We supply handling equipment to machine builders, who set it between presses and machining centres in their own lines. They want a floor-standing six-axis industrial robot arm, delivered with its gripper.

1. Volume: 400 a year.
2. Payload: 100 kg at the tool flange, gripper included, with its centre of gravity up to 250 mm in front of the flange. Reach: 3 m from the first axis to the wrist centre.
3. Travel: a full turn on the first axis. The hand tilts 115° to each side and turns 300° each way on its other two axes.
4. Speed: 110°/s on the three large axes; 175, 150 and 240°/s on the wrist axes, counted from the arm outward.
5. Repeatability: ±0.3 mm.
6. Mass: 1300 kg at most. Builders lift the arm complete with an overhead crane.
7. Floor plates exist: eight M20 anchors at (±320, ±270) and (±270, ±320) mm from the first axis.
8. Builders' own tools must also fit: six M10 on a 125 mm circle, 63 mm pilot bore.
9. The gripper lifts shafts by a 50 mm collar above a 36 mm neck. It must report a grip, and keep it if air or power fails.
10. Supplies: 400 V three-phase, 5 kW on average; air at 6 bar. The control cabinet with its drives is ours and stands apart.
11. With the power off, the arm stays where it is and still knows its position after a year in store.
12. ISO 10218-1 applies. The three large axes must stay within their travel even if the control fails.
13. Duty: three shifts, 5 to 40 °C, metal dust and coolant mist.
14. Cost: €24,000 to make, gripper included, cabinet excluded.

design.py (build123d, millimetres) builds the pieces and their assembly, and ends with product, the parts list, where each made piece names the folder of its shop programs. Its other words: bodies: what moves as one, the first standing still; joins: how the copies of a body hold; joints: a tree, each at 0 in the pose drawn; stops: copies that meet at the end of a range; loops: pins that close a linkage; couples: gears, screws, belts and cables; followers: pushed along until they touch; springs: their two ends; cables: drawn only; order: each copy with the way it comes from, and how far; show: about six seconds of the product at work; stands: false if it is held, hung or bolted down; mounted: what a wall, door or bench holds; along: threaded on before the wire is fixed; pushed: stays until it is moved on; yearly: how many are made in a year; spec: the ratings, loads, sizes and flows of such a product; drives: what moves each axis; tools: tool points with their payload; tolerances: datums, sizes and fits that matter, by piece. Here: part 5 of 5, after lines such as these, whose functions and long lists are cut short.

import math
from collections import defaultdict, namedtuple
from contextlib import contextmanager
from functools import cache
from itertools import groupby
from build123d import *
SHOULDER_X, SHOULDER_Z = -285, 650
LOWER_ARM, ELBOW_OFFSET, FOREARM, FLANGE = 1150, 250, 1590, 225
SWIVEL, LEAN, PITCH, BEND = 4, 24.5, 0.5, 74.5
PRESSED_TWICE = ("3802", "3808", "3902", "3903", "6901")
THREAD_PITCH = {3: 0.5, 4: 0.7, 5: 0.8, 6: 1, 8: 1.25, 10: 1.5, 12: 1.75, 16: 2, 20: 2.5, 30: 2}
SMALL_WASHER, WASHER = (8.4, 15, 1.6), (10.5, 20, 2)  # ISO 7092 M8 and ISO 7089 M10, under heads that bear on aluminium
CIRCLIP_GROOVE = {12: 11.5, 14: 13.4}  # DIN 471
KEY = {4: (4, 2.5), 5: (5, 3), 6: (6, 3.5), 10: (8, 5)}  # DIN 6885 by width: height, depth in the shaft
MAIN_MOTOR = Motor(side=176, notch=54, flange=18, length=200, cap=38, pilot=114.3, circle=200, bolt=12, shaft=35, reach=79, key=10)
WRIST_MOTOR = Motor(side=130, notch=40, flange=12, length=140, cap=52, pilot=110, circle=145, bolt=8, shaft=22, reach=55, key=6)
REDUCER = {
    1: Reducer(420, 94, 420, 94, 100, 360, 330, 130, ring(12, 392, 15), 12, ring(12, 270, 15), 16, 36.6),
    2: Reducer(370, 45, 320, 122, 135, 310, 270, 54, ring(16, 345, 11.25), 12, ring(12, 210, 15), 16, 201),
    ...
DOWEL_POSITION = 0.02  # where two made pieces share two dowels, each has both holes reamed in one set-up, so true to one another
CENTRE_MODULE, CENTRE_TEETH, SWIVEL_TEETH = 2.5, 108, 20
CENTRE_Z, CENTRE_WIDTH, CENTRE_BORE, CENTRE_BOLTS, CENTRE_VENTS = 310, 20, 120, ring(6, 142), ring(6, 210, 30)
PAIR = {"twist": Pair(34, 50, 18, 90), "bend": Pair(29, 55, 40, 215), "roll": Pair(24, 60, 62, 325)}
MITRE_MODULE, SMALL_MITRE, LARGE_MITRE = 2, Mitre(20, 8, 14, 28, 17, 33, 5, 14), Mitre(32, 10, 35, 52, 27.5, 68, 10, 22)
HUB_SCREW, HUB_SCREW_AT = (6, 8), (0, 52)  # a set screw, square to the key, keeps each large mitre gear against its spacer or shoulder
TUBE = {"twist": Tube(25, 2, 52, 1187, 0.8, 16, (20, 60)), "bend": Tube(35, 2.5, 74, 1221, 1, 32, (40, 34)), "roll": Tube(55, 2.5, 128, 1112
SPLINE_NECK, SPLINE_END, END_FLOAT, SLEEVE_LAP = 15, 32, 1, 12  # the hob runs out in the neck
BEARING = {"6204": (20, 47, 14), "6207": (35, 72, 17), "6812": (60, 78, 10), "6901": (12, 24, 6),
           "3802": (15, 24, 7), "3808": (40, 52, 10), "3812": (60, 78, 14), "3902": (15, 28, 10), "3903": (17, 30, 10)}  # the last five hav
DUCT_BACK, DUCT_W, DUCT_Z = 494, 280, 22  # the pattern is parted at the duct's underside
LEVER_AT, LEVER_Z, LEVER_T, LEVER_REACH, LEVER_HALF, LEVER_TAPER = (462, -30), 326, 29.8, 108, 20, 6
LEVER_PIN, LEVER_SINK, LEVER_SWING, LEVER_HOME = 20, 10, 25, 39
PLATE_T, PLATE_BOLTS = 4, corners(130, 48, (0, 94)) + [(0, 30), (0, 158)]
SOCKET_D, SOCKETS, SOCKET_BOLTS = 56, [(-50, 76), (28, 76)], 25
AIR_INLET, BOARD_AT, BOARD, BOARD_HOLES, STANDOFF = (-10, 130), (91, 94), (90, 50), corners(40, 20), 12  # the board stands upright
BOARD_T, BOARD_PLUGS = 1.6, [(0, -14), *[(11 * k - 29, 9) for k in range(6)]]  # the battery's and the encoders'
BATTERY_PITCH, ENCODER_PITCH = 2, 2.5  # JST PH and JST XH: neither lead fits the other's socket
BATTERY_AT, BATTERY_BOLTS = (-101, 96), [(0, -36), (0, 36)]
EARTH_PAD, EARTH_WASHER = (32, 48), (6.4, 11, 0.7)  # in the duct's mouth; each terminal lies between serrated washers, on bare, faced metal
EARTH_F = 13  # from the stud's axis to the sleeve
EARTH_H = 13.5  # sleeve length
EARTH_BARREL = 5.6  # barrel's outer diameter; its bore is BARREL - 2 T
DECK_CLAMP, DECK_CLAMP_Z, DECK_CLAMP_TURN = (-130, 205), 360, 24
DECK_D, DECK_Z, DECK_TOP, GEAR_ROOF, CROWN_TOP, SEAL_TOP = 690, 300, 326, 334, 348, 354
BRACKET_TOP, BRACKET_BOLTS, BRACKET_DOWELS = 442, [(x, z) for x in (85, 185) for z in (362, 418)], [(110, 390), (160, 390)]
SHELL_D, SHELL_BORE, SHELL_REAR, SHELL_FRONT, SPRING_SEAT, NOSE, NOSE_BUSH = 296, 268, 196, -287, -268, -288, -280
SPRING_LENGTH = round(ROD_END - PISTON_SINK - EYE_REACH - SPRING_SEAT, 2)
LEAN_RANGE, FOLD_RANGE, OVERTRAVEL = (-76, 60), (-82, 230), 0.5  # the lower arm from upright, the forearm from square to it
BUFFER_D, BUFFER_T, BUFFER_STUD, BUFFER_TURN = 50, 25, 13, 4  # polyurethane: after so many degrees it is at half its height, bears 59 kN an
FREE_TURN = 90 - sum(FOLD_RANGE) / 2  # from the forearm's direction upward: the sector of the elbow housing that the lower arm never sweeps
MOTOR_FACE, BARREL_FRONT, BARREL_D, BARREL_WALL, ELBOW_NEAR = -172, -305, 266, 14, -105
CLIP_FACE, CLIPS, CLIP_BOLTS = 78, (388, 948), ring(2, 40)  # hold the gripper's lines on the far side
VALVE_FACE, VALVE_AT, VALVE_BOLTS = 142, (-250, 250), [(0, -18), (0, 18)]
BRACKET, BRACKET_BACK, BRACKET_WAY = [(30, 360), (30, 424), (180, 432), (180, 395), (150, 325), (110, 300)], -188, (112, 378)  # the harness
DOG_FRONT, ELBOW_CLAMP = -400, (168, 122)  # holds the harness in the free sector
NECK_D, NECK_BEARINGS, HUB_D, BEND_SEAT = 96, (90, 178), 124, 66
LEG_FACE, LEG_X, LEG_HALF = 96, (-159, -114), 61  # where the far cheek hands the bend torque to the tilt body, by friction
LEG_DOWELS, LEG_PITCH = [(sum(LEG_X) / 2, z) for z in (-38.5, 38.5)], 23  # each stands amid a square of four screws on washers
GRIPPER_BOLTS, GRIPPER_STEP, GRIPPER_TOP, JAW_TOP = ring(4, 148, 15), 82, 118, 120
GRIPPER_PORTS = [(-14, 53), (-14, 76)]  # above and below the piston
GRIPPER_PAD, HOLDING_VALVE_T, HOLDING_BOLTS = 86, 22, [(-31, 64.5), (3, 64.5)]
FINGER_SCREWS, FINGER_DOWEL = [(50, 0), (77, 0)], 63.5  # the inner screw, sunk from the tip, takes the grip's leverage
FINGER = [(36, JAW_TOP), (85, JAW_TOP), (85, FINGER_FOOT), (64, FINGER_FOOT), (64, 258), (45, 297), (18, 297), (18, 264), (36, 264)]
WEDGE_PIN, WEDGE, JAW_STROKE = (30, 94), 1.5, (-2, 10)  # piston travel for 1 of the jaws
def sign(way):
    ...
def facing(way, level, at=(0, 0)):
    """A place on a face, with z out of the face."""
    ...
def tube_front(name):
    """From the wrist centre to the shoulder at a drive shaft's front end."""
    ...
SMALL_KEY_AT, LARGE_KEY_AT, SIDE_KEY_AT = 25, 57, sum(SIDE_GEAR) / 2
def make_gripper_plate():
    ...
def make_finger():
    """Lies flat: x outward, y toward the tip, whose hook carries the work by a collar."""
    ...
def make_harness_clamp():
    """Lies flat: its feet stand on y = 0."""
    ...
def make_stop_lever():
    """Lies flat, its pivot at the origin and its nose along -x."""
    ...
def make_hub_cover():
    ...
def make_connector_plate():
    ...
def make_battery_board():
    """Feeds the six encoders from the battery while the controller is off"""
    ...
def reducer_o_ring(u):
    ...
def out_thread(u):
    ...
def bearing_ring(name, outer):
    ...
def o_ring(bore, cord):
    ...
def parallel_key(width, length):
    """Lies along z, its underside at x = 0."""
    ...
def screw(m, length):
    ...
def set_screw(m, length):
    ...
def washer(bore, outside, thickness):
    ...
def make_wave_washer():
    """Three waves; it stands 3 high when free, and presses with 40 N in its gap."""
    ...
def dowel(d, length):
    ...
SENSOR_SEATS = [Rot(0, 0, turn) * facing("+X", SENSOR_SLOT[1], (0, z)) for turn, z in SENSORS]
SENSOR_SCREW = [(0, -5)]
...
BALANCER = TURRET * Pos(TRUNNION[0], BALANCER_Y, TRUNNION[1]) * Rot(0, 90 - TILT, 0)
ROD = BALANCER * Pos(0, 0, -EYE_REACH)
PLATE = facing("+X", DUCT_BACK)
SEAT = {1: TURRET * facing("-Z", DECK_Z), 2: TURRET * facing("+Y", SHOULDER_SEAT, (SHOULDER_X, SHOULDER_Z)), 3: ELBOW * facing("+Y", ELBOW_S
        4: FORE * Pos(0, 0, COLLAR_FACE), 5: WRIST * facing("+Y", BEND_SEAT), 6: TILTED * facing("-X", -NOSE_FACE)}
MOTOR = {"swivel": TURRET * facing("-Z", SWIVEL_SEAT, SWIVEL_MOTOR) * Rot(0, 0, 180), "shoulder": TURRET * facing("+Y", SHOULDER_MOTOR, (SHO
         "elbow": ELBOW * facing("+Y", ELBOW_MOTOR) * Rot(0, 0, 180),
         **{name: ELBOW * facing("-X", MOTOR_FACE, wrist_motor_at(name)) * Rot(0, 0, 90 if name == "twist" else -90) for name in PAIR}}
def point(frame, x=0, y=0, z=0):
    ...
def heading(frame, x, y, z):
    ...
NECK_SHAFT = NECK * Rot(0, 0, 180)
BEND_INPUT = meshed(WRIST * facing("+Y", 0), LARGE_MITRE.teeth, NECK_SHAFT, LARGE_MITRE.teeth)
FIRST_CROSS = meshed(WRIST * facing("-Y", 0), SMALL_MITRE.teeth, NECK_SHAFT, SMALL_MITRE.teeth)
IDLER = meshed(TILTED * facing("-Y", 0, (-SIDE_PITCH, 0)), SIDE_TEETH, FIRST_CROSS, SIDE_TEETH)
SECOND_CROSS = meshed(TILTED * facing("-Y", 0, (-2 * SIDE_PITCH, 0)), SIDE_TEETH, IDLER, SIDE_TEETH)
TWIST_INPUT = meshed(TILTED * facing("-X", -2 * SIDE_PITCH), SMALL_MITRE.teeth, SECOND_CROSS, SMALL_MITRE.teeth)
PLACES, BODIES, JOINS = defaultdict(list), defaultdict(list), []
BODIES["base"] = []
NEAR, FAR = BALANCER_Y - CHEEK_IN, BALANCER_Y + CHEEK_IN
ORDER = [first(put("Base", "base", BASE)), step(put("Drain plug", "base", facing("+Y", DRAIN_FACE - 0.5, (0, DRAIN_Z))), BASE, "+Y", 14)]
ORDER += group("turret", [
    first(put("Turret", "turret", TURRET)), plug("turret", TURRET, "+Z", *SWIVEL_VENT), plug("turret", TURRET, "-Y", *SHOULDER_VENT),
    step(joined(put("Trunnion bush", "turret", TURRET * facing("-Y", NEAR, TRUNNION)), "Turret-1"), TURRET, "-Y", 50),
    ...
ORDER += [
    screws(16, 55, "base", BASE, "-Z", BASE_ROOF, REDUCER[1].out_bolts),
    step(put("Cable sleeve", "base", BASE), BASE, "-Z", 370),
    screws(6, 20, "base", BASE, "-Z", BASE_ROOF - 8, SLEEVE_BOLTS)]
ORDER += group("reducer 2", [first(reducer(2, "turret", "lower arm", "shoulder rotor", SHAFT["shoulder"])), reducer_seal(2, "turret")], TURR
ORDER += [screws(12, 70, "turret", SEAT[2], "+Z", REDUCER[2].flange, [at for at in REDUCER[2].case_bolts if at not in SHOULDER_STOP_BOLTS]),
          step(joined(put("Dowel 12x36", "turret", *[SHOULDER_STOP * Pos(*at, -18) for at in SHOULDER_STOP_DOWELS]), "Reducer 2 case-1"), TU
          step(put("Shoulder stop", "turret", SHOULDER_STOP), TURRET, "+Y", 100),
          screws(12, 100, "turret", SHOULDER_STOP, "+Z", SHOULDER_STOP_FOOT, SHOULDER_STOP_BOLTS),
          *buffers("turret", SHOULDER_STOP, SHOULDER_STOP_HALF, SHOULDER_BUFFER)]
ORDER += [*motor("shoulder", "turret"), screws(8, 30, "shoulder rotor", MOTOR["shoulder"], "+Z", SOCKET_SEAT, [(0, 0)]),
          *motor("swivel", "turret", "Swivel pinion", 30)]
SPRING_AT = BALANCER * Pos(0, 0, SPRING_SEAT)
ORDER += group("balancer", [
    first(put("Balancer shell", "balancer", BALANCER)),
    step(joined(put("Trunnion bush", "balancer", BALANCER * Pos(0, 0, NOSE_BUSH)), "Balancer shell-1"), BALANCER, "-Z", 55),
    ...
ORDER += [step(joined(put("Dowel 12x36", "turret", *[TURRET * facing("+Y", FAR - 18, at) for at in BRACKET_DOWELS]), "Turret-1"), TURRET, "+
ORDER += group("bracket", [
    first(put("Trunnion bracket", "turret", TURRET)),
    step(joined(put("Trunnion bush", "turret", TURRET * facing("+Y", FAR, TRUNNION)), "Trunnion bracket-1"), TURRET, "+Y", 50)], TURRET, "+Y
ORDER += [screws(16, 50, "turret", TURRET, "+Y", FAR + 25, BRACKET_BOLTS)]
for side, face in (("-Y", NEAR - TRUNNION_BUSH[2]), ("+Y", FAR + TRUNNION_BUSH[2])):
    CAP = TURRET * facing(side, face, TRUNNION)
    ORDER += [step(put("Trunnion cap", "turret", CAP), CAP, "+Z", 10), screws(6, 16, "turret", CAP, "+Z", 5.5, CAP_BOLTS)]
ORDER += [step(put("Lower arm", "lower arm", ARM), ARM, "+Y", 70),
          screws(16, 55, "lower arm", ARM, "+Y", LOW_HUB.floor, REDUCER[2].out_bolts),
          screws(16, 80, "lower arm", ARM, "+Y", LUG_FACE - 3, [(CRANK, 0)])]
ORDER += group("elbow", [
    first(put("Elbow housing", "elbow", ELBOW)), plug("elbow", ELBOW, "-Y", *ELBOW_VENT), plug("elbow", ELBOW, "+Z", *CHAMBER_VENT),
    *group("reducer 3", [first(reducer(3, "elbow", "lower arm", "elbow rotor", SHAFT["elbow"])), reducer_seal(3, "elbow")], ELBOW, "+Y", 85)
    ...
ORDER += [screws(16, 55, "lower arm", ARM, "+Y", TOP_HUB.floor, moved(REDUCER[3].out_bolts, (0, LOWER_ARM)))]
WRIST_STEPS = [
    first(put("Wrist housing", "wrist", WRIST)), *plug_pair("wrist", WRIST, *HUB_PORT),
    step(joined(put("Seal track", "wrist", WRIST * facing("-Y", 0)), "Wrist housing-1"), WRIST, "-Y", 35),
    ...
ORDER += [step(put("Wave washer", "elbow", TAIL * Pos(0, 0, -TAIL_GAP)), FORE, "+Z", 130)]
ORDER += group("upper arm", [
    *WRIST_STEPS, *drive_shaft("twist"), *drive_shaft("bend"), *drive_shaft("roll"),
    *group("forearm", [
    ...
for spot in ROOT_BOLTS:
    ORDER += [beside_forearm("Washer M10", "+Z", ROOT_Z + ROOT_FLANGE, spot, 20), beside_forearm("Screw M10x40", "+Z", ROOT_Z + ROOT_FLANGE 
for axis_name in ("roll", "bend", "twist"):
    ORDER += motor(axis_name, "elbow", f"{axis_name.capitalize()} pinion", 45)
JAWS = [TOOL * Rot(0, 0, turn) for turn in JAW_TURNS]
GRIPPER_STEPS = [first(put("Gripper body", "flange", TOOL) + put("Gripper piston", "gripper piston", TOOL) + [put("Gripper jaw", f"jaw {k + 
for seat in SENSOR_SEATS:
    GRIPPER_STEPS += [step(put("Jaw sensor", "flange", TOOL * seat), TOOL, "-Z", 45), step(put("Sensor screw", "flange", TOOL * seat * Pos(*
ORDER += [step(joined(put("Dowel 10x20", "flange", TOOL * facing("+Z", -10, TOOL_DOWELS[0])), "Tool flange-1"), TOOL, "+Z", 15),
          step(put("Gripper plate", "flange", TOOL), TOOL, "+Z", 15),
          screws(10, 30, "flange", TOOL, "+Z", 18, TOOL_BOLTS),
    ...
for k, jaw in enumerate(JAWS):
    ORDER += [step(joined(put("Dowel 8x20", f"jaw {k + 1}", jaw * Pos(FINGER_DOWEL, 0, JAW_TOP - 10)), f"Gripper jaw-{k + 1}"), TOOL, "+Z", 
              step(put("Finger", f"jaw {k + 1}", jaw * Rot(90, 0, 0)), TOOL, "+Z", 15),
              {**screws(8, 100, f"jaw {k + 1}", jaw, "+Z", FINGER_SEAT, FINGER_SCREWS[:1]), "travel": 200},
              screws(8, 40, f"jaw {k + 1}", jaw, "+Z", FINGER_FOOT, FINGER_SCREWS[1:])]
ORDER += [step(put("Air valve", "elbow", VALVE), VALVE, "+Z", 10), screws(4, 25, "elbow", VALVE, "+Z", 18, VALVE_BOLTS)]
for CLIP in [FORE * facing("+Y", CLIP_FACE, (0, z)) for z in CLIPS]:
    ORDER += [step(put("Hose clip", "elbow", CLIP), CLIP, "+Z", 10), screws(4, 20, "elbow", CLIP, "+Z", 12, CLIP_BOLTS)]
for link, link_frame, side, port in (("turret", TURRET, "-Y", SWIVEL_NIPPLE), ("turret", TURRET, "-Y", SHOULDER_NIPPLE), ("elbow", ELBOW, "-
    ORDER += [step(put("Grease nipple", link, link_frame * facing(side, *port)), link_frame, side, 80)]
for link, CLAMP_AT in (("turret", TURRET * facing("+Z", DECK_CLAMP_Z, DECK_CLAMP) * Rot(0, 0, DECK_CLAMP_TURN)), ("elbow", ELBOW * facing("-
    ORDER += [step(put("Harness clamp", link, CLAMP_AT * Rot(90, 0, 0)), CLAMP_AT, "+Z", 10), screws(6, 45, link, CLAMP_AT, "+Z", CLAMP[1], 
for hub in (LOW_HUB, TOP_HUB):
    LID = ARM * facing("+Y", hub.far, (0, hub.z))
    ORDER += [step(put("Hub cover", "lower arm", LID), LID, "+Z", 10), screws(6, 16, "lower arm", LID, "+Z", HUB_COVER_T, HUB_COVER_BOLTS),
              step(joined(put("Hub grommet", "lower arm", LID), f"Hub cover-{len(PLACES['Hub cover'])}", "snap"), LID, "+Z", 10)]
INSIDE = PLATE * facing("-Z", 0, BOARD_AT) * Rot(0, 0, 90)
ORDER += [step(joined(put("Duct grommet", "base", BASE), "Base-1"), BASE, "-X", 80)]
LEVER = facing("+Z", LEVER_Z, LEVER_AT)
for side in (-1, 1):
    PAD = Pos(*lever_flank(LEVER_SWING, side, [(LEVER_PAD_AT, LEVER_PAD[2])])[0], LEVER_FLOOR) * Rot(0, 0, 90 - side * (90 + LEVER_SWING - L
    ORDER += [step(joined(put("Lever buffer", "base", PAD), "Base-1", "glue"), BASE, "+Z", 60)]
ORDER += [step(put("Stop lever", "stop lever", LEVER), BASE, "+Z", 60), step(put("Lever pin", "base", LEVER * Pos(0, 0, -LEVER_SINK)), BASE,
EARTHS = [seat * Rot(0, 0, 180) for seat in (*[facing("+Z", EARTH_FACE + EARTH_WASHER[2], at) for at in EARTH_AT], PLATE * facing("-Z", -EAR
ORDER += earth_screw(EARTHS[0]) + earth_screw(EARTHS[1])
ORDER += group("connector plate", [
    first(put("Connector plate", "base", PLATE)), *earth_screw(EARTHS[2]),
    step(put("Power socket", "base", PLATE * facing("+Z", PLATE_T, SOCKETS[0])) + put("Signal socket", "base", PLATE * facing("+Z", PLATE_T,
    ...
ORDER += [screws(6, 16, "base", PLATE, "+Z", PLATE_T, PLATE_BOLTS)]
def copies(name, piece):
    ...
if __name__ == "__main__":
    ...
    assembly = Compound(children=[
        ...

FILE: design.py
        *copies("Reducer 4 O-ring", o_ring(*reducer_o_ring(REDUCER[4]))),  # Reducer 4 O-ring
        *copies("Gripper plate", make_gripper_plate()),  # Gripper plate
        *copies("Gripper body", make_gripper_body()),  # Gripper body
        *copies("Gripper piston", make_gripper_piston()),  # Gripper piston
        *copies("Gripper jaw", make_gripper_jaw()),  # Gripper jaw
        *copies("Holding valve", make_holding_valve()),  # Holding valve
        *copies("Jaw sensor", make_jaw_sensor()),  # Jaw sensor
        *copies("Sensor screw", set_screw(3, 5)),  # Sensor screw
        *copies("Finger", make_finger()),  # Finger
        *copies("Air valve", make_air_valve()),  # Air valve
        *copies("Hose clip", make_hose_clip()),  # Hose clip
        *copies("Grease nipple", make_grease_nipple()),  # Grease nipple
        *copies("Harness clamp", make_harness_clamp()),  # Harness clamp
        *copies("Hub cover", make_hub_cover()),  # Hub cover
        *copies("Hub grommet", make_hub_grommet()),  # Hub grommet
        *copies("Duct grommet", make_duct_grommet()),  # Duct grommet
        *copies("Lever buffer", make_lever_buffer()),  # Lever buffer
        *copies("Stop lever", make_stop_lever()),  # Stop lever
        *copies("Lever pin", make_lever_pin()),  # Lever pin
        *copies("Contact washer", washer(*EARTH_WASHER)),  # Contact washer
        *copies("Earth terminal", make_earth_terminal()),  # Earth terminal
        *copies("Earth sleeve", make_earth_sleeve()),  # Earth sleeve
        *copies("Connector plate", make_connector_plate()),  # Connector plate
        *copies("Power socket", make_socket()),  # Power socket
        *copies("Signal socket", make_socket()),  # Signal socket
        *copies("Air inlet", make_air_inlet()),  # Air inlet
        *copies("Inlet nut", make_inlet_nut()),  # Inlet nut
        *copies("Battery", make_battery()),  # Battery
        *copies("Standoff", make_standoff()),  # Standoff
        *copies("Battery board", make_battery_board()),  # Battery board
        *copies("Bearing 3802 inner ring", bearing_ring("3802", outer=False)),  # Bearing 3802 inner ring
        *copies("Bearing 3802 outer ring", bearing_ring("3802", outer=True)),  # Bearing 3802 outer ring
        *copies("Bearing 3808 inner ring", bearing_ring("3808", outer=False)),  # Bearing 3808 inner ring
        *copies("Bearing 3808 outer ring", bearing_ring("3808", outer=True)),  # Bearing 3808 outer ring
        *copies("Bearing 3812 inner ring", bearing_ring("3812", outer=False)),  # Bearing 3812 inner ring
        *copies("Bearing 3812 outer ring", bearing_ring("3812", outer=True)),  # Bearing 3812 outer ring
        *copies("Bearing 3902 inner ring", bearing_ring("3902", outer=False)),  # Bearing 3902 inner ring
        *copies("Bearing 3902 outer ring", bearing_ring("3902", outer=True)),  # Bearing 3902 outer ring
        *copies("Bearing 3903 inner ring", bearing_ring("3903", outer=False)),  # Bearing 3903 inner ring
        *copies("Bearing 3903 outer ring", bearing_ring("3903", outer=True)),  # Bearing 3903 outer ring
        *copies("Bearing 6204 inner ring", bearing_ring("6204", outer=False)),  # Bearing 6204 inner ring
        *copies("Bearing 6204 outer ring", bearing_ring("6204", outer=True)),  # Bearing 6204 outer ring
        *copies("Bearing 6207 inner ring", bearing_ring("6207", outer=False)),  # Bearing 6207 inner ring
        *copies("Bearing 6207 outer ring", bearing_ring("6207", outer=True)),  # Bearing 6207 outer ring
        *copies("Bearing 6812 inner ring", bearing_ring("6812", outer=False)),  # Bearing 6812 inner ring
        *copies("Bearing 6812 outer ring", bearing_ring("6812", outer=True)),  # Bearing 6812 outer ring
        *copies("Bearing 6901 inner ring", bearing_ring("6901", outer=False)),  # Bearing 6901 inner ring
        *copies("Bearing 6901 outer ring", bearing_ring("6901", outer=True)),  # Bearing 6901 outer ring
        *copies("Dowel 8x20", dowel(8, 20)),  # Dowel 8x20
        *copies("Dowel 10x20", dowel(10, 20)),  # Dowel 10x20
        *copies("Dowel 10x30", dowel(10, 30)),  # Dowel 10x30
        *copies("Dowel 12x36", dowel(12, 36)),  # Dowel 12x36
        *copies("Key 5x14", parallel_key(5, 14)),  # Key 5x14
        *copies("Key 10x22", parallel_key(10, 22)),  # Key 10x22
        *copies("Washer M8", washer(*SMALL_WASHER)),  # Washer M8
        *copies("Washer M10", washer(*WASHER)),  # Washer M10
        *copies("Wave washer", make_wave_washer()),  # Wave washer
        *copies("Screw M3x6", screw(3, 6)),  # Screw M3x6
        *copies("Screw M3x8", screw(3, 8)),  # Screw M3x8
        *copies("Screw M4x8", screw(4, 8)),  # Screw M4x8
        *copies("Screw M4x20", screw(4, 20)),  # Screw M4x20
        *copies("Screw M4x25", screw(4, 25)),  # Screw M4x25
        *copies("Screw M4x30", screw(4, 30)),  # Screw M4x30
        *copies("Screw M6x12", screw(6, 12)),  # Screw M6x12
        *copies("Screw M6x16", screw(6, 16)),  # Screw M6x16
        *copies("Screw M6x20", screw(6, 20)),  # Screw M6x20
        *copies("Screw M6x25", screw(6, 25)),  # Screw M6x25
        *copies("Screw M6x45", screw(6, 45)),  # Screw M6x45
        *copies("Screw M6x50", screw(6, 50)),  # Screw M6x50
        *copies("Screw M8x20", screw(8, 20)),  # Screw M8x20
        *copies("Screw M8x25", screw(8, 25)),  # Screw M8x25
        *copies("Screw M8x30", screw(8, 30)),  # Screw M8x30
        *copies("Screw M8x40", screw(8, 40)),  # Screw M8x40
        *copies("Screw M8x45", screw(8, 45)),  # Screw M8x45
        *copies("Screw M8x70", screw(8, 70)),  # Screw M8x70
        *copies("Screw M8x90", screw(8, 90)),  # Screw M8x90
        *copies("Screw M8x100", screw(8, 100)),  # Screw M8x100
        *copies("Screw M10x30", screw(10, 30)),  # Screw M10x30
        *copies("Screw M10x35", screw(10, 35)),  # Screw M10x35
        *copies("Screw M10x40", screw(10, 40)),  # Screw M10x40
        *copies("Screw M10x55", screw(10, 55)),  # Screw M10x55
        *copies("Screw M10x70", screw(10, 70)),  # Screw M10x70
        *copies("Screw M12x35", screw(12, 35)),  # Screw M12x35
        *copies("Screw M12x70", screw(12, 70)),  # Screw M12x70
        *copies("Screw M12x100", screw(12, 100)),  # Screw M12x100
        *copies("Screw M16x50", screw(16, 50)),  # Screw M16x50
        *copies("Screw M16x55", screw(16, 55)),  # Screw M16x55
        *copies("Screw M16x80", screw(16, 80)),  # Screw M16x80
    ])

# ================================================================ the product
WHITE, BLACK, STEEL, BUFF = "#d6d7d1 paint", "#2b282d paint", "ground steel", "#bdbdb2 plastic"


def made(name, material, finish, **more):
    return {name: {"folder": name.lower().replace(" ", "_"), "material": material, "finish": finish, **more}}


def bought(name, what, finish=STEEL, material="steel", **more):
    return {name: {"bought": what, "material": material, "finish": finish, **more}}


def threads(spots, m, start, end, male=False, pitch=0):
    return [{"male": male, "d": m, "pitch": pitch or THREAD_PITCH[m], "from": [round(u, 3), round(v, 3), start], "to": [round(u, 3), round(v, 3), end]} for u, v in spots]


def threads_under(seats, m, depth):
    return [{"male": False, "d": m, "pitch": THREAD_PITCH[m], "from": point(seat), "to": point(seat, z=-depth)} for seat in seats]


def motor_pieces(kind, m, what, kg):
    return {**bought(f"{kind} motor housing", what, BLACK, grams=kg[0] * 1000), **bought(f"{kind} motor rotor", what, grams=kg[1] * 1000, threads=threads([(0, 0)], 8, m.reach, m.reach - 22)),
            **bought(f"{kind} motor brake", what, "blackened steel", grams=kg[2] * 1000), **bought(f"{kind} motor encoder", what, BLACK, "aluminium", grams=kg[3] * 1000)}


def reducer_pieces(n, rating, kg):
    u = REDUCER[n]
    what = f"cycloidal reducer{', hollow' * (n in (1, 4))}, {rating} N m, {u.ratio} to 1, with main bearings and seal"
    case = {"threads": threads(u.case_bolts, u.case_m, 0, 18)} if n == 4 else {}
    carrier = {"threads": threads(u.out_bolts, u.out_m, u.length, u.length - out_thread(u))} if n != 4 else {}
    shaft = {"threads": threads(CENTRE_BOLTS, 8, DECK_Z - CENTRE_Z, 2.5)} if n == 1 else {}
    return {**bought(f"Reducer {n} case", what, WHITE, grams=kg[0] * 1000, **case), **bought(f"Reducer {n} carrier", what, WHITE if n == 4 else STEEL, grams=kg[1] * 1000, **carrier),
            **bought(f"Reducer {n} input", what, grams=kg[2] * 1000, **shaft),
            **bought(f"Reducer {n} O-ring", "O-ring {} x {}".format(*reducer_o_ring(u)), "black rubber", "rubber NBR")}


IRON, ALLOY, GEAR_STEEL, SHAFT_STEEL = "ductile iron", "aluminium A356", "case-hardening steel 16MnCr5", "alloy steel 42CrMo4"
RING_TERMINAL = "crimp ring terminal M6, yellow, 4-6 mm2"
GRIPPER = "pneumatic cylinder 120 x 18 with magnetic piston and four centric gripper jaws, 12 mm a jaw, 6 bar"
PIECES = {
    **{k: v for name in ("Base", "Turret", "Trunnion bracket", "Balancer shell", "Lower arm", "Shoulder stop") for k, v in made(name, IRON, WHITE).items()},
    **{k: v for name in ("Elbow housing", "Forearm", "Wrist housing", "Tilt body", "Far cheek", "Side cover") for k, v in made(name, ALLOY, WHITE).items()},
    **{k: v for name in ("Centre gear", "Swivel pinion", "Roll pinion", "Bend pinion", "Twist pinion", "Roll gear", "Bend gear", "Twist gear", "Side gear", "Idler gear") for k, v in made(name, GEAR_STEEL, STEEL).items()},
    **{k: v for name in ("Bend shaft", "Twist shaft", "Cross shaft", "Idler pin") for k, v in made(name, SHAFT_STEEL, "steel").items()},
    **made("Balancer pin", SHAFT_STEEL, "blackened steel"), **made("Harness clamp", "aluminium 6061-T6", "aluminium"),
    **made("Stop lever", SHAFT_STEEL, WHITE), **made("Elbow stop", "steel C45", WHITE),
    **{k: v for name in ("Roll tube", "Bend tube", "Twist tube", "Roll sleeve", "Bend sleeve", "Twist sleeve") for k, v in made(name, "structural steel S355", "steel").items()},
    **made("Cable sleeve", "steel C45", "blackened steel"), **made("Seal track", "bearing steel 100Cr6", STEEL),
    **made("Pinion washer", "steel C45", "steel"), **made("Mitre spacer", "steel C45", "steel"), **made("Bend spacer", "steel C45", "steel"), **made("Balancer piston", "steel C45", "blackened steel"),
    **made("Balancer rod", "steel C45", "chrome"), **made("Balancer guide", "steel C45", "chrome"),
    **{k: v for name in ("Trunnion cap", "Balancer cover", "Hub cover", "Connector plate") for k, v in made(name, "mild steel S235", WHITE).items()},
    **made("Outer spring", "spring steel", "blackened steel"), **made("Inner spring", "spring steel", "blackened steel"),
    **made("Tool flange", "steel C45", "nickel"), **made("Gripper plate", "aluminium 6061-T6", "aluminium"), **made("Finger", "steel C45", "blackened steel"),
    **made("Battery board", "FR4", "green"),
    **motor_pieces("Main", MAIN_MOTOR, "AC servo motor 4.4 kW, 400 V, 28 N m, 4000 rpm, with 24 V brake of 43 N m and safety-rated absolute encoder", (18, 7, 1.1, 0.4)),
    **motor_pieces("Wrist", WRIST_MOTOR, "AC servo motor 1.3 kW, 400 V, 8.3 N m, 4000 rpm, with 24 V brake of 19 N m and absolute encoder", (7, 2.2, 0.38, 0.4)),
    **reducer_pieces(1, 3100, (33, 44, 3)), **reducer_pieces(2, 4400, (27, 38, 1.4)), **reducer_pieces(3, 3100, (17, 26, 1.2)),
    **reducer_pieces(4, 900, (4, 5.5, 0.9)), **reducer_pieces(5, 900, (4, 6, 0.7)), **reducer_pieces(6, 520, (2.6, 2.4, 0.2)),
    **bought("Small mitre gear", "mitre gear, module 2, 20 teeth, hardened and ground, bore 14 with keyway"),
    **bought("Large mitre gear", "mitre gear, module 2, 32 teeth, hardened and ground, bore 35 with keyway and a tapped hole in the hub",
             threads=threads_under([facing("+Y", LARGE_MITRE.hub / 2, HUB_SCREW_AT)], HUB_SCREW[0], (LARGE_MITRE.hub - LARGE_MITRE.bore) / 2)),
    **{name: {"bought": "ISO4026 " + size, "finish": "zinc steel"} for name, size in (("Grease plug", "M6x8"), ("Drain plug", "M10x10"), ("Jack plug", "M12x12"), ("Sensor screw", "M3x5"), ("Hub screw", "M{}x{}".format(*HUB_SCREW)))},
    **bought("Lever pin", "shoulder screw ISO 7379, 20 x 40, M16", "zinc steel", threads=threads([(0, 0)], 16, 0, -22, male=True)),
    **bought("Lever buffer", "polyurethane buffer pad 40 x 38 x 25, 92 Shore A", BUFF, "rubber", grams=46),
    **bought("Buffer", "polyurethane stop buffer 50 x 25, 92 Shore A, on a steel plate with M10 stud", BUFF, "rubber", grams=100, threads=threads([(0, 0)], 10, 0, -BUFFER_STUD, male=True)),
    **{f"Bearing {name} {part} ring": {"bought": f"{'double-row angular contact ' * (name[0] == '3')}ball bearing {name}-2RS C{3 + (name in PRESSED_TWICE)}, {size[0]} x {size[1]} x {size[2]}", "material": "bearing steel", "finish": STEEL} for name, size in BEARING.items() for part in ("inner", "outer")},
    **bought("Trunnion bush", "wrapped composite bush 50 x 55 x 40", "bronze"), **bought("Guide bush", "wrapped composite bush 20 x 23 x 20", "bronze"),
    **bought("Sleeve seal", "rotary shaft seal 100 x 120 x 12, type A, nbr", "black rubber", "rubber NBR"), **bought("Root seal", "rotary shaft seal 60 x 72 x 8, type A, nbr", "black rubber", "rubber NBR"),
    **bought("Collar seal", "rotary shaft seal 64 x 80 x 8, type A, nbr", "black rubber", "rubber NBR"),
    **bought("Cheek seal", "rotary shaft seal 65 x 75 x 8, type A, nbr", "black rubber", "rubber NBR"), **bought("Motor O-ring", "O-ring 118 x 3", "black rubber", "rubber NBR"),
    **{k: v for d in CIRCLIP_GROOVE for k, v in bought(f"Circlip {d}", f"shaft circlip DIN 471 {d} x 1", "blackened steel", "spring steel", flexible=True).items()},
    **bought("Circlip 47", "bore circlip DIN 472 47 x 1.75", "blackened steel", "spring steel", flexible=True),
    **bought("Circlip 78", "bore circlip 78 without lugs, of constant section 4.5 x 2.5, for a groove of 81 x 2.65", "blackened steel", "spring steel", flexible=True),
    **{k: v for g in (SMALL_MITRE, LARGE_MITRE) for k, v in bought(f"Key {g.key}x{g.key_length}", f"parallel key DIN6885 A {g.key} x {KEY[g.key][0]} x {g.key_length}", "steel", "steel C45").items()},
    "Washer M10": {"bought": "ISO7089 M10", "finish": "zinc steel"}, **bought("Washer M8", "small washer ISO 7092, 8.4 x 15 x 1.6, 300 HV", "zinc steel"),
    **bought("Wave washer", "wave spring washer for bearing 6901, 23.6 x 20 x 0.3, 3 high when free, 40 N at 1.5", "steel", "spring steel", grams=0.3, flexible=True),
    **{name: {"bought": "ISO4762 " + name[6:], "finish": "zinc steel"} for name in PLACES if name.startswith("Screw")},
    **{name: {"bought": "ISO2338 " + name[6:]} for name in PLACES if name.startswith("Dowel")},
    **bought("Dowel 12x36", "ISO8734 12x36"),  # hardened, for the shoulder stop
    **bought("Rod end housing", "heavy-duty rod end ISO 12240-4 K, bore 30, M30 x 2 shank", "zinc steel", grams=850, threads=threads([(0, 0)], 30, 110, 45, male=True)),
    **bought("Rod end ball", "heavy-duty rod end ISO 12240-4 K, bore 30, M30 x 2 shank", grams=250),
    **bought("Rod nut", "thin nut M30 x 2, 46 across flats", "zinc steel", threads=threads([(0, 0)], 30, 0, 15)),
    **bought("Gripper body", GRIPPER, "aluminium", "aluminium", grams=3400,
             threads=threads_under([facing("+Y", GRIPPER_PAD, at) for at in HOLDING_BOLTS], 4, 10)),
    **bought("Gripper piston", GRIPPER, grams=900),
    **bought("Gripper jaw", GRIPPER, "blackened steel", grams=330, threads=threads(FINGER_SCREWS, 8, JAW_TOP, JAW_TOP - 17)),
    **bought("Air valve", "pneumatic solenoid valve 5/2, G1/8, 24 V DC 3 W", "aluminium", "aluminium", grams=130),
    **bought("Holding valve", "double pilot-operated check valve for grippers, flange-mounted with its seals, G1/8, 10 bar", "aluminium", "aluminium", grams=100),
    **bought("Jaw sensor", "magnetic cylinder sensor for a T-slot, switching over 3 mm, 24 V DC, PNP, 10 mA", "black plastic", "PA6", grams=1, threads=threads(SENSOR_SCREW, 3, 0, -4.6)),
    **bought("Hose clip", "saddle clip for two 6 mm hoses and two leads", "#d6d7d1 plastic", "PA6", grams=6),
    **bought("Power socket", "circular panel socket, shell 36, 600 V, 24 x 41 A and 12 x 13 A", "zinc steel", "aluminium", grams=240),
    **bought("Signal socket", "circular panel socket, shell 36, 250 V, 48 x 13 A", "zinc steel", "aluminium", grams=210),
    **bought("Air inlet", "bulkhead push-in union M20 x 1.5, 8 mm tube, 10 bar", "nickel", "brass", grams=45, threads=threads([(0, 0)], 20, 0, -22, male=True, pitch=1.5)),
    **bought("Inlet nut", "bulkhead nut M20 x 1.5", "nickel", "brass", threads=threads([(0, 0)], 20, 0, 4, pitch=1.5)),
    **bought("Grease nipple", "cone-head grease nipple M6", "zinc steel", threads=threads([(0, 0)], 6, 0, -5.5, male=True)),
    **bought("Battery", "lithium thionyl chloride battery 3.6 V 5.2 Ah in its holder, not rechargeable", "black plastic", "ABS", grams=60),
    **bought("Duct grommet", "slit cable grommet block, cut to 248 x 112 x 24", "black rubber", "rubber EPDM"), **bought("Hub grommet", "slit cable grommet 80 for a 96 hole in 3 mm", "black rubber", "rubber EPDM"),
    **bought("Earth terminal", RING_TERMINAL, "tin", "copper, tinned", grams=1.87), **bought("Earth sleeve", RING_TERMINAL, "yellow plastic", "pvc", grams=0.19),
    **bought("Contact washer", "serrated lock washer DIN 6798 A 6.4 x 11 x 0.7", "zinc steel", "spring steel"),
    **bought("Standoff", "hexagon standoff M3 x 12, female-female, brass", "brass", "brass", threads=threads([(0, 0)], 3, 0, STANDOFF)),
}


def hinge(name, on, moves, frame, span=None, way=(0, 0, 1)):
    return {"name": name, "type": "hinge", "on": on, "moves": moves, "at": point(frame), "axis": heading(frame, *way), **({"range": span} if span else {})}


def slide(name, on, moves, frame, span, way=(0, 0, 1)):
    return {**hinge(name, on, moves, frame, span, way), "type": "slide"}


def couple(follows, drive, ratio, *between, **more):
    return {"follows": follows, "drive": drive, "ratio": round(ratio, 5), "between": list(between), **more}


def dowelled(way, level, spots):
    """For the drawing of a joint face that looks along y: the face and the first dowel hole are the datums."""
    (x, z), holes = [sum(pair) / 2 for pair in zip(*spots)], [[u, level - sign(way) * 8, v] for u, v in spots]
    return {"datums": [[x, level, z], holes[0]], "features": [{"at": at, "d": 12, "size": "H7", "position": DOWEL_POSITION} for at in holes]}


def drive(joint, kind, n, rated, peak, speed, **more):
    return {"joint": joint, "by": [f"{kind} motor housing-{n}", f"{kind} motor rotor-{n}"], "rated": rated, "peak": peak, "speed": speed, "brake": True, **more}


ELBOW_ANGLE = PITCH - LEAN

JOINTS = [
    hinge("swivel", "base", "turret", TURRET * Pos(0, 0, 250), [-180 - SWIVEL, 180 - SWIVEL]),
    hinge("shoulder", "turret", "lower arm", SEAT[2] * Pos(0, 0, 60), [end - LEAN for end in LEAN_RANGE]),
    # Beyond +205 the controller leans the lower arm forward, to keep the forearm clear of balancer and base; the range stands without that condition
    hinge("elbow", "lower arm", "elbow", SEAT[3] * Pos(0, 0, 50), [end - ELBOW_ANGLE for end in FOLD_RANGE]),
    hinge("roll", "elbow", "wrist", SEAT[4] * Pos(0, 0, 20), [-360, 360]),
    hinge("bend", "wrist", "tilt", SEAT[5] * Pos(0, 0, 30), [BEND - 130, BEND + 130]),
    hinge("twist", "tilt", "flange", SEAT[6] * Pos(0, 0, 25), [-360, 360]),
    hinge("balancer", "turret", "balancer", BALANCER, [-40, 12], (0, -1, 0)),
    slide("rod", "balancer", "rod", BALANCER * Pos(0, 0, NOSE + 20), [-168, 31]),
    hinge("centre gear", "turret", "centre gear", SEAT[1] * Pos(0, 0, 40)),
    *[hinge(name + " rotor", "turret" if name in ("swivel", "shoulder") else "elbow", name + " rotor", MOTOR[name] * Pos(0, 0, -10)) for name in MOTOR],
    *[hinge(name + " tube", "elbow", name + " tube", FORE * Pos(0, 0, TUBE[name].start - 7)) for name in TUBE],
    hinge("bend shaft", "wrist", "bend shaft", NECK * Pos(0, 0, NECK_BEARINGS[1]), way=(0, 0, -1)),
    hinge("bend input", "wrist", "bend input", BEND_INPUT * Pos(0, 0, 90)),
    hinge("twist shaft", "wrist", "twist shaft", NECK * Pos(0, 0, 130), way=(0, 0, -1)),
    hinge("first cross shaft", "wrist", "first cross shaft", FIRST_CROSS * Pos(0, 0, 70)),
    hinge("side gear", "tilt", "side gear", FIRST_CROSS * Pos(0, 0, SIDE_KEY_AT)),
    hinge("idler", "tilt", "idler", IDLER * Pos(0, 0, SIDE_KEY_AT)),
    hinge("second cross shaft", "tilt", "second cross shaft", SECOND_CROSS * Pos(0, 0, 70)),
    hinge("twist input", "tilt", "twist input", TWIST_INPUT * Pos(0, 0, 75)),
    hinge("stop lever", "base", "stop lever", LEVER * Pos(0, 0, LEVER_T / 2), [-LEVER_SWING, LEVER_SWING]),
    slide("grip", "flange", "gripper piston", TOOL * Pos(0, 0, 65), [WEDGE * end for end in JAW_STROKE]),
    *[slide(f"jaw {k + 1}", "flange", f"jaw {k + 1}", jaw * Pos(70, 0, 100), list(JAW_STROKE), (1, 0, 0)) for k, jaw in enumerate(JAWS)],
]
AXES = [joint["name"] for joint in JOINTS[:6]]
for joint in JOINTS[3:6]:
    joint["after"] = {name: 0 for name in AXES if name != joint["name"]}  # the controller holds the other axes

COUPLES = [
    couple("centre gear", "swivel", REDUCER[1].ratio, "Reducer 1 input-1", "Reducer 1 carrier-1", unit=True),
    couple("swivel rotor", "centre gear", -CENTRE_TEETH / SWIVEL_TEETH, "Swivel pinion-1", "Centre gear-1"),
    couple("shoulder rotor", "shoulder", REDUCER[2].ratio, "Reducer 2 input-1", "Reducer 2 carrier-1", unit=True),
    couple("elbow rotor", "elbow", -REDUCER[3].ratio, "Reducer 3 input-1", "Reducer 3 carrier-1", unit=True),
    couple("roll tube", "roll", REDUCER[4].ratio, "Reducer 4 input-1", "Reducer 4 carrier-1", unit=True),
    couple("bend input", "bend", REDUCER[5].ratio, "Reducer 5 input-1", "Reducer 5 carrier-1", unit=True),
    couple("bend shaft", "bend input", 1, "Large mitre gear-1", "Large mitre gear-2"),
    couple("twist input", "twist", REDUCER[6].ratio, "Reducer 6 input-1", "Reducer 6 carrier-1", unit=True),
    couple("second cross shaft", "twist input", -1, "Small mitre gear-3", "Small mitre gear-4"),
    couple("idler", "second cross shaft", -1, "Idler gear-1", "Side gear-2"),
    couple("side gear", "idler", -1, "Side gear-1", "Idler gear-1"),
    couple("twist shaft", "first cross shaft", 1, "Small mitre gear-2", "Small mitre gear-1"),
    *[couple(name + " rotor", name + " tube", -pair.gear / pair.pinion, f"{name.capitalize()} pinion-1", f"{name.capitalize()} gear-1") for name, pair in PAIR.items()],
]

PICK_AND_PLACE = [  # the six axes, the gripper, seconds
    (-35, -62, 40, 0, 8, 0, 15, 1.5), (-35, -80, 42, 0, 22, 45, 15, 0.8), (-35, -80, 42, 0, 22, 45, -3, 0.4), (60, -15, 20, 90, 60, -120, -3, 1.7), (0, 0, 0, 0, 0, 0, 0, 1.6)]

# The harness. Its stations: the link, a place, the heading, and the way in which its lanes lie side by side.
LINK = {"base": BASE, "turret": TURRET, "lower arm": ARM, "elbow": ELBOW, "wrist": WRIST, "tilt": TILTED, "flange": TOOL}
XP, XM, YP, YM, ZP, ZM = (1, 0, 0), (-1, 0, 0), (0, 1, 0), (0, -1, 0), (0, 0, 1), (0, 0, -1)
LANE, SIDEWAYS = 12, (0.77, 0.63, 0)
TO_DECK = [("base", (300, 0, 95), XM, YP), ("base", (110, 0, 75), XM, YP), ("base", (0, 0, 185), ZP, YP), ("turret", (0, 0, 345), ZP, SIDEWAYS)]
# From the top hub it crosses the lower arm's plane in the sector that the arm never reaches, and is clamped there, on the elbow housing's horn.
FREE_WAY = (math.sin(math.radians(FREE_TURN)), 0, math.cos(math.radians(FREE_TURN)))
TO_ELBOW = [("turret", (-48, 58, 418), (-0.63, 0.77, 0), SIDEWAYS), ("turret", (*DECK_CLAMP, DECK_CLAMP_Z + 1.5 * LANE), (-0.4, 0.9, 0), (0.9, 0.4, 0)), ("turret", (-200, 335, 420), (-0.5, 0.8, 0.4), (0.85, 0.53, 0)),
            ("turret", (-275, 465, 560), ZP, XP), ("lower arm", (0, 355, 0), YM, XP), ("lower arm", (0, 262, 100), ZP, XP), ("lower arm", (-74, 280, 700), ZP, XP), ("lower arm", (-74, 312, 900), (0, 0.1, 1), XP),
            ("lower arm", (0, 336, 1085), ZP, XP), ("lower arm", (0, 400, LOWER_ARM), YP, XP), ("elbow", (-190, 520, 55), (-1, 0, 0.29), FREE_WAY),
            ("elbow", (-430, 380, 123), (-0.05, -1, 0), FREE_WAY), ("elbow", (DOG_FRONT - 2 - LANE / 2, *ELBOW_CLAMP), YM, ZP), ("elbow", (-470, 112, 126), (-1, 0, 0.2), (0.2, 0, 1)),
            ("elbow", (-545, 132, 225), ZP, XP), ("elbow", (-470, 124, 355), (0.8, 0, 0.6), (0.4, -0.7, -0.55)), ("elbow", (-280, BRACKET_WAY[0], BRACKET_WAY[1] + LANE / 2), XP, YM),
            ("elbow", (BRACKET_BACK, BRACKET_WAY[0], BRACKET_WAY[1] + LANE / 2), XP, YM)]
SOCKET_BACK, VALVE_MID = DUCT_BACK + PLATE_T - 20, VALVE_FACE + 9
SHEATH = "#c9cac4 plastic"


def cable(d, finish, stations):
    return {"d": d, "finish": finish, "through": [[link, point(LINK[link], *at), heading(LINK[link], *way)] for link, at, way in stations]}


def harness(d, socket, lane, link, *branch, finish=SHEATH):
    """One cable from its socket, along its lane of the harness, and out on its own branch."""
    pin = (0, 0) if socket == AIR_INLET else lane
    stations = [("base", (SOCKET_BACK, socket[0] + 9 * pin[0], socket[1] - 11 * pin[1]), XM)]
    for on, at, way, wide in TO_DECK + TO_ELBOW * (link == "elbow"):
        aside = Vector(wide).normalized()
        stations.append((on, tuple(Vector(at) + (aside * lane[0] + Vector(way).normalized().cross(aside) * lane[1]) * LANE), way))
    return cable(d, finish, stations + [(link, *station) for station in branch])


def to_gripper(d, lane, start, *end):
    """Clipped along the forearm; over the wrist it is coiled, and pulls out to 2 m for roll and twist."""
    z = ELBOW_OFFSET + lane
    return cable(d, SHEATH, [*[("elbow", *station) for station in start], *[("elbow", (MOTOR_FACE - along, CLIP_FACE + 3.5, z), XM) for along in CLIPS], ("elbow", (-1290, 112, z), (-1, 0.2, 0)),
                             ("wrist", (60, 180, lane), (-1, 0.1, 0)), ("tilt", (-130, 185, lane), XM), *[("flange", *station) for station in end]])


def hose(side, port):
    return to_gripper(6, 8 * side, [((VALVE_AT[0] - 14, VALVE_MID, ELBOW_OFFSET + 8 * side), XM)], ((port[0], GRIPPER_PAD + HOLDING_VALVE_T - 2, port[1]), YM))


def sensor_lead(side, seat):
    """From the valve's plug, which passes the signal on, round the gripper to a jaw sensor."""
    start = [((VALVE_AT[0] - 11, VALVE_MID + 6 + 2 * side, 200), XM), ((-345, VALVE_MID - 8 + 2 * side, ELBOW_OFFSET + 2 * side - 12), (-1, -0.3, 0.3))]
    return to_gripper(3, 2 * side, start, ((70 * side, 125, 58), (0.5 * side, -1, 0.2)), ((108 * side, 0, 60), YM), ((92 * side, -76, point(seat, 0, 5)[2]), (-side, -0.6, 0)), (point(seat, 0, 5, 0), heading(seat, 0, 0, -1)))


def backup(k, pole):
    """One of the two wires from a plug of the battery board: to the battery, or to the signal socket."""
    top = point(INSIDE * Pos(*BOARD_PLUGS[k], STANDOFF + BOARD_T), (ENCODER_PITCH if k else BATTERY_PITCH) * pole)
    end = point(PLATE * facing("-Z", 0, BATTERY_AT), 12 * pole - 6, 0, 20) if k == 0 else (SOCKET_BACK, SOCKETS[1][0] + 5 * k - 17, SOCKETS[1][1] + 18 + 3 * pole)
    bow = (420 - 3 * pole, (top[1] + end[1]) / 2, (top[2] + end[2]) / 2)
    return cable(1.4, ("red plastic", "black plastic")[pole], [("base", top, XM), ("base", bow, (0, end[1] - top[1], end[2] - top[2])), ("base", end, XP)])


def crimp(seat):
    return point(seat, EARTH_F + EARTH_H, 0, EARTH_BARREL / 2)


POWER, SIGNAL = SOCKETS
CABLES = [
    harness(11, POWER, (1, -1), "turret", ((65, -30, 405), (1, -0.4, 0)), ((112, -105, 435), (0.1, -1, 0.6)), ((102, -225, 550), (-0.2, -1, 0.6)), ((18, -277, 574), XM)),
    harness(6, SIGNAL, (2, -1), "turret", ((75, -20, 400), (1, -0.4, 0)), ((124, -105, 440), (0.1, -1, 0.8)), ((102, -185, 610), (-0.3, -0.5, 1)), ((10, -226, 647), XM)),
    harness(11, POWER, (-1, -1), "turret", ((-46, -46, 386), (-0.7, -0.7, -0.2)), ((-135, -128, 378), (-0.7, -0.7, 0.2)), ((-200, -188, 490), (-0.7, -0.2, 0.7)), ((SHOULDER_X + 18, -196, 533), XM)),
    harness(6, SIGNAL, (-2, -1), "turret", ((-40, -58, 376), (-0.7, -0.6, -0.2)), ((-125, -140, 368), (-0.6, -0.7, 0.2)), ((-205, -255, 525), (-0.6, -0.3, 0.8)), ((SHOULDER_X + 10, -269, 584), XM)),
    harness(11, POWER, (1, 0), "elbow", ((-115, 85, 386), XP), ((55, 70, 345), (1, -0.2, -1)), ((108, 30, 130), (0, -0.3, -1)), ((108, -21, -45), ZM), ((18, -21, -117), XM)),
    harness(6, SIGNAL, (1, 1), "elbow", ((-115, 72, 386), XP), ((52, 56, 345), (1, -0.2, -1)), ((100, 10, 130), (0, -0.4, -1)), ((102, -60, -10), (0, -1, -1)), ((10, -94, -66), XM)),
    harness(8, POWER, (2, 1), "elbow", ((-125, 35, 402), (0.7, -1, 0)), ((-70, -92, 394), YM), ((-70, -133, 333), ZM)),
    harness(6, SIGNAL, (2, 0), "elbow", ((-105, 70, 402), (1, -0.5, 0)), ((1, -15, 374), YM), ((1, -80, 368), YM), ((1, -114, 329), ZM)),
    harness(8, POWER, (0, 0), "elbow", ((-118, 88, 372), XP), ((30, 80, 325), (0.8, 0, -1)), ((48, 70, 160), (-0.2, -0.4, -1)), ((-70, -30, 103), YM), ((-70, -92, 103), YM), ((-70, -133, 167), ZP)),
    harness(6, SIGNAL, (0, 1), "elbow", ((-118, 76, 372), XP), ((34, 66, 325), (0.8, -0.1, -1)), ((55, 45, 165), (-0.1, -0.6, -1)), ((1, -78, 130), YM), ((1, -114, 171), ZP)),
    harness(8, POWER, (-1, 0), "elbow", ((-128, 94, 360), XP), ((-82, 138, 345), (0.3, 1, -0.5)), ((-70, 169, ELBOW_OFFSET + 14), ZM)),
    harness(6, SIGNAL, (-1, 1), "elbow", ((-128, 84, 360), XP), ((-25, 128, 335), (0.8, 0.7, -0.7)), ((1, 150, ELBOW_OFFSET + 10), ZM)),
    harness(5, SIGNAL, (-2, 0), "elbow", ((-146, 110, 348), XP), ((-122, 140, 335), (0, 1, -0.5)), ((-140, 172, 285), (-0.4, 0.2, -1)), ((-190, 174, 218), (-1, -0.1, -0.5)), ((VALVE_AT[0] + 11, VALVE_MID + 2, 200), XM)),
    harness(8, AIR_INLET, (-2, 1), "elbow", ((-146, 100, 354), XP), ((-108, 140, 342), (0, 1, -0.4)), ((-135, 170, 300), (-0.8, 0.1, -0.8)), ((-190, 163, 274), (-1, -0.2, -0.1)), ((VALVE_AT[0] + 14, VALVE_MID, 272), XM),
            finish="blue plastic"),
    cable(4, "green plastic", [("base", (SOCKET_BACK, POWER[0], POWER[1] - 22), XM), ("base", (405, -32, 48), YP), ("base", crimp(EARTHS[0]), XP)]),
    cable(4, "green plastic", [("base", crimp(EARTHS[1]), XM), ("base", (392, 68, 90), ZP), ("base", (405, 30, 138), (0.6, -1, 0)), ("base", (462, 0, 138), XP), ("base", crimp(EARTHS[2]), YP)]),
    *[hose(side, port) for side, port in zip((1, -1), GRIPPER_PORTS)],
    *[sensor_lead(side, seat) for side, seat in zip((-1, 1), SENSOR_SEATS)],
    *[backup(k, pole) for k in range(len(BOARD_PLUGS)) for pole in (0, 1)],
]

product = {
    "name": "Six-axis handling robot, 100 kg, with four-jaw gripper",
    "yearly": 400,
    "pieces": PIECES,
    "bodies": dict(BODIES),
    # Screws are class 12.9, in aluminium tightened only to what its seats bear. All but the earth screws get threadlocker, plugs thread sealant, and faces of grease rooms without an O-ring liquid gasket; none is drawn
    # Dowels, seals and the duct grommet hold by their makers' oversize, and are drawn to their seats' sizes
    "joins": JOINS,
    "tolerances": {"Turret": dowelled("+Y", FAR, BRACKET_DOWELS), "Trunnion bracket": dowelled("-Y", FAR, BRACKET_DOWELS),
                   "Tilt body": dowelled("+Y", LEG_FACE, LEG_DOWELS), "Far cheek": dowelled("-Y", LEG_FACE, LEG_DOWELS)},
    "joints": JOINTS,
    "couples": COUPLES,
    "followers": [{"joint": "stop lever", "between": ["Stop lever-1", "Turret-1"], "pushed": True}],
    # Each stop bears its drive's peak torque by form fit. A buffer takes the loaded arm at a quarter of full speed, to which the controller slows an axis near its limit.
    "stops": [{"joint": "stop lever", "at": -side * LEVER_SWING, "between": ["Stop lever-1", f"Lever buffer-{k + 1}"]} for k, side in enumerate((-1, 1))],
    "loops": [{"between": ["rod", "lower arm"], "at": point(ROD), "axis": heading(ROD, 0, 1, 0)},
              # Roll carries the bend and twist shafts round, and bend the side gears: these splines and keys pass the sum on to the motors.
              *[{"between": [name + " tube", name + " shaft"], "at": point(NECK_SHAFT, TUBE[name].module * TUBE[name].teeth / 2, 0, tube_front(name) + (SPLINE_NECK + SPLINE_END) / 2), "axis": heading(NECK, 0, 0, 1)} for name in ("bend", "twist")],
              {"between": ["side gear", "first cross shaft"], "at": point(FIRST_CROSS, SMALL_MITRE.bore / 2, 0, SIDE_KEY_AT), "axis": heading(FIRST_CROSS, 0, 0, 1)},
              *[{"type": "slot", "between": [f"jaw {k + 1}", "gripper piston"], "at": point(jaw, WEDGE_PIN[0], 0, WEDGE_PIN[1]), "axis": heading(jaw, 0, 1, 0), "along": heading(jaw, -1, 0, WEDGE)}
                for k, jaw in enumerate(JAWS)]],
    "springs": [{"copy": name, "from": ["balancer", point(SPRING_AT)], "to": ["rod", point(SPRING_AT, z=SPRING_LENGTH)]} for name in ("Outer spring-1", "Inner spring-1")],
    # Rated is the lesser of reducer and motor times gearing, peak the reducer's 2.5 times; the balancer takes up to 4600 N m off the shoulder.
    # The twist motor turns with roll as well as with bend
    "drives": [drive("swivel", "Main", 2, 3100, 7800, 110), drive("shoulder", "Main", 1, 4400, 11000, 110), drive("elbow", "Main", 3, 3100, 7800, 110),
               drive("roll", "Wrist", 1, 840, 2250, 175), drive("bend", "Wrist", 2, 900, 2250, 150, **{"with": "roll"}), drive("twist", "Wrist", 3, 520, 1300, 240, **{"with": "bend"}),
               {"joint": "grip", "by": ["Gripper body-1", "Gripper piston-1"], "rated": 6000, "peak": 6700, "speed": 60, "brake": False}],
    "tools": [{"on": "Tool flange-1", "at": point(TOOL, z=FINGER[-1][1]), "payload_kg": 86}],  # on the fingers' hooks: 100 kg on the flange, the gripper's 14 included
    # Rails, all from the controller's cabinet, which is left out and whose breakers guard each rail, and whose stop button and safety monitor each cut the drives and drop the brakes:
    #   400 V three-phase from six servo amplifiers, through the power socket: 17 A rated, 41 A peak to each main motor (4 x 2.5 mm2), 5.4 A and 14 A to each wrist motor (4 x 1 mm2), earth in each cable
    #   earth, 4 mm2, from the power socket to its own screw in the base, and from a second screw there to the connector plate
    #   24 V, 4.5 A, through the power socket: one switched output to each brake, on a pair in its motor's cable
    #   5 V, 1.2 A, through the signal socket: each absolute encoder, with its serial pair, in a screened cable of its own
    #   3.6 V, 0.2 mA, from the battery through the battery board and its 100 mA fuse to the signal socket's pins: a pair in each encoder cable
    #   24 V, 0.15 A, through the signal socket: the gripper's valve, which closes the jaws when it is off, and in the same cable the two jaw sensors (open, gripped), each to an input
    #   air at 6 bar from the inlet to the valve, and from there through two hoses to the holding valve on the gripper, which keeps the grip if a hose or the supply fails
    "cables": CABLES,
    # The balancer is closed and opened under a press. It is hung on with the lower arm upright and its rod jacked out 5 to meet the crank; then the jacks come out and their plugs go in.
    "order": ORDER,
    "show": [{"move": dict(zip([*AXES, "grip"], pose)), "seconds": seconds} for *pose, seconds in PICK_AND_PLACE],
    "stands": False,
    "mounted": ["Base-1"],
    "spec": {"grams": 1144000, "volts": 400, "watts": 5000,
             "work": [{"drive": "shoulder", "by": "motor", "out": "shoulder", "travel": 136, "newtons": 2700000, "rated": 4400000},  # the payload at full reach, in N mm
                      {"drive": "grip", "by": "fluid", "out": "jaw 1", "travel": 12, "newtons": 1200, "rated": 6000}],
             "flows": [{"of": "air", "bar": 6, "in": point(PLATE, *AIR_INLET, PLATE_T + 14), "out": point(PLATE, *AIR_INLET, PLATE_T - 20), "bore": 6}]},
}
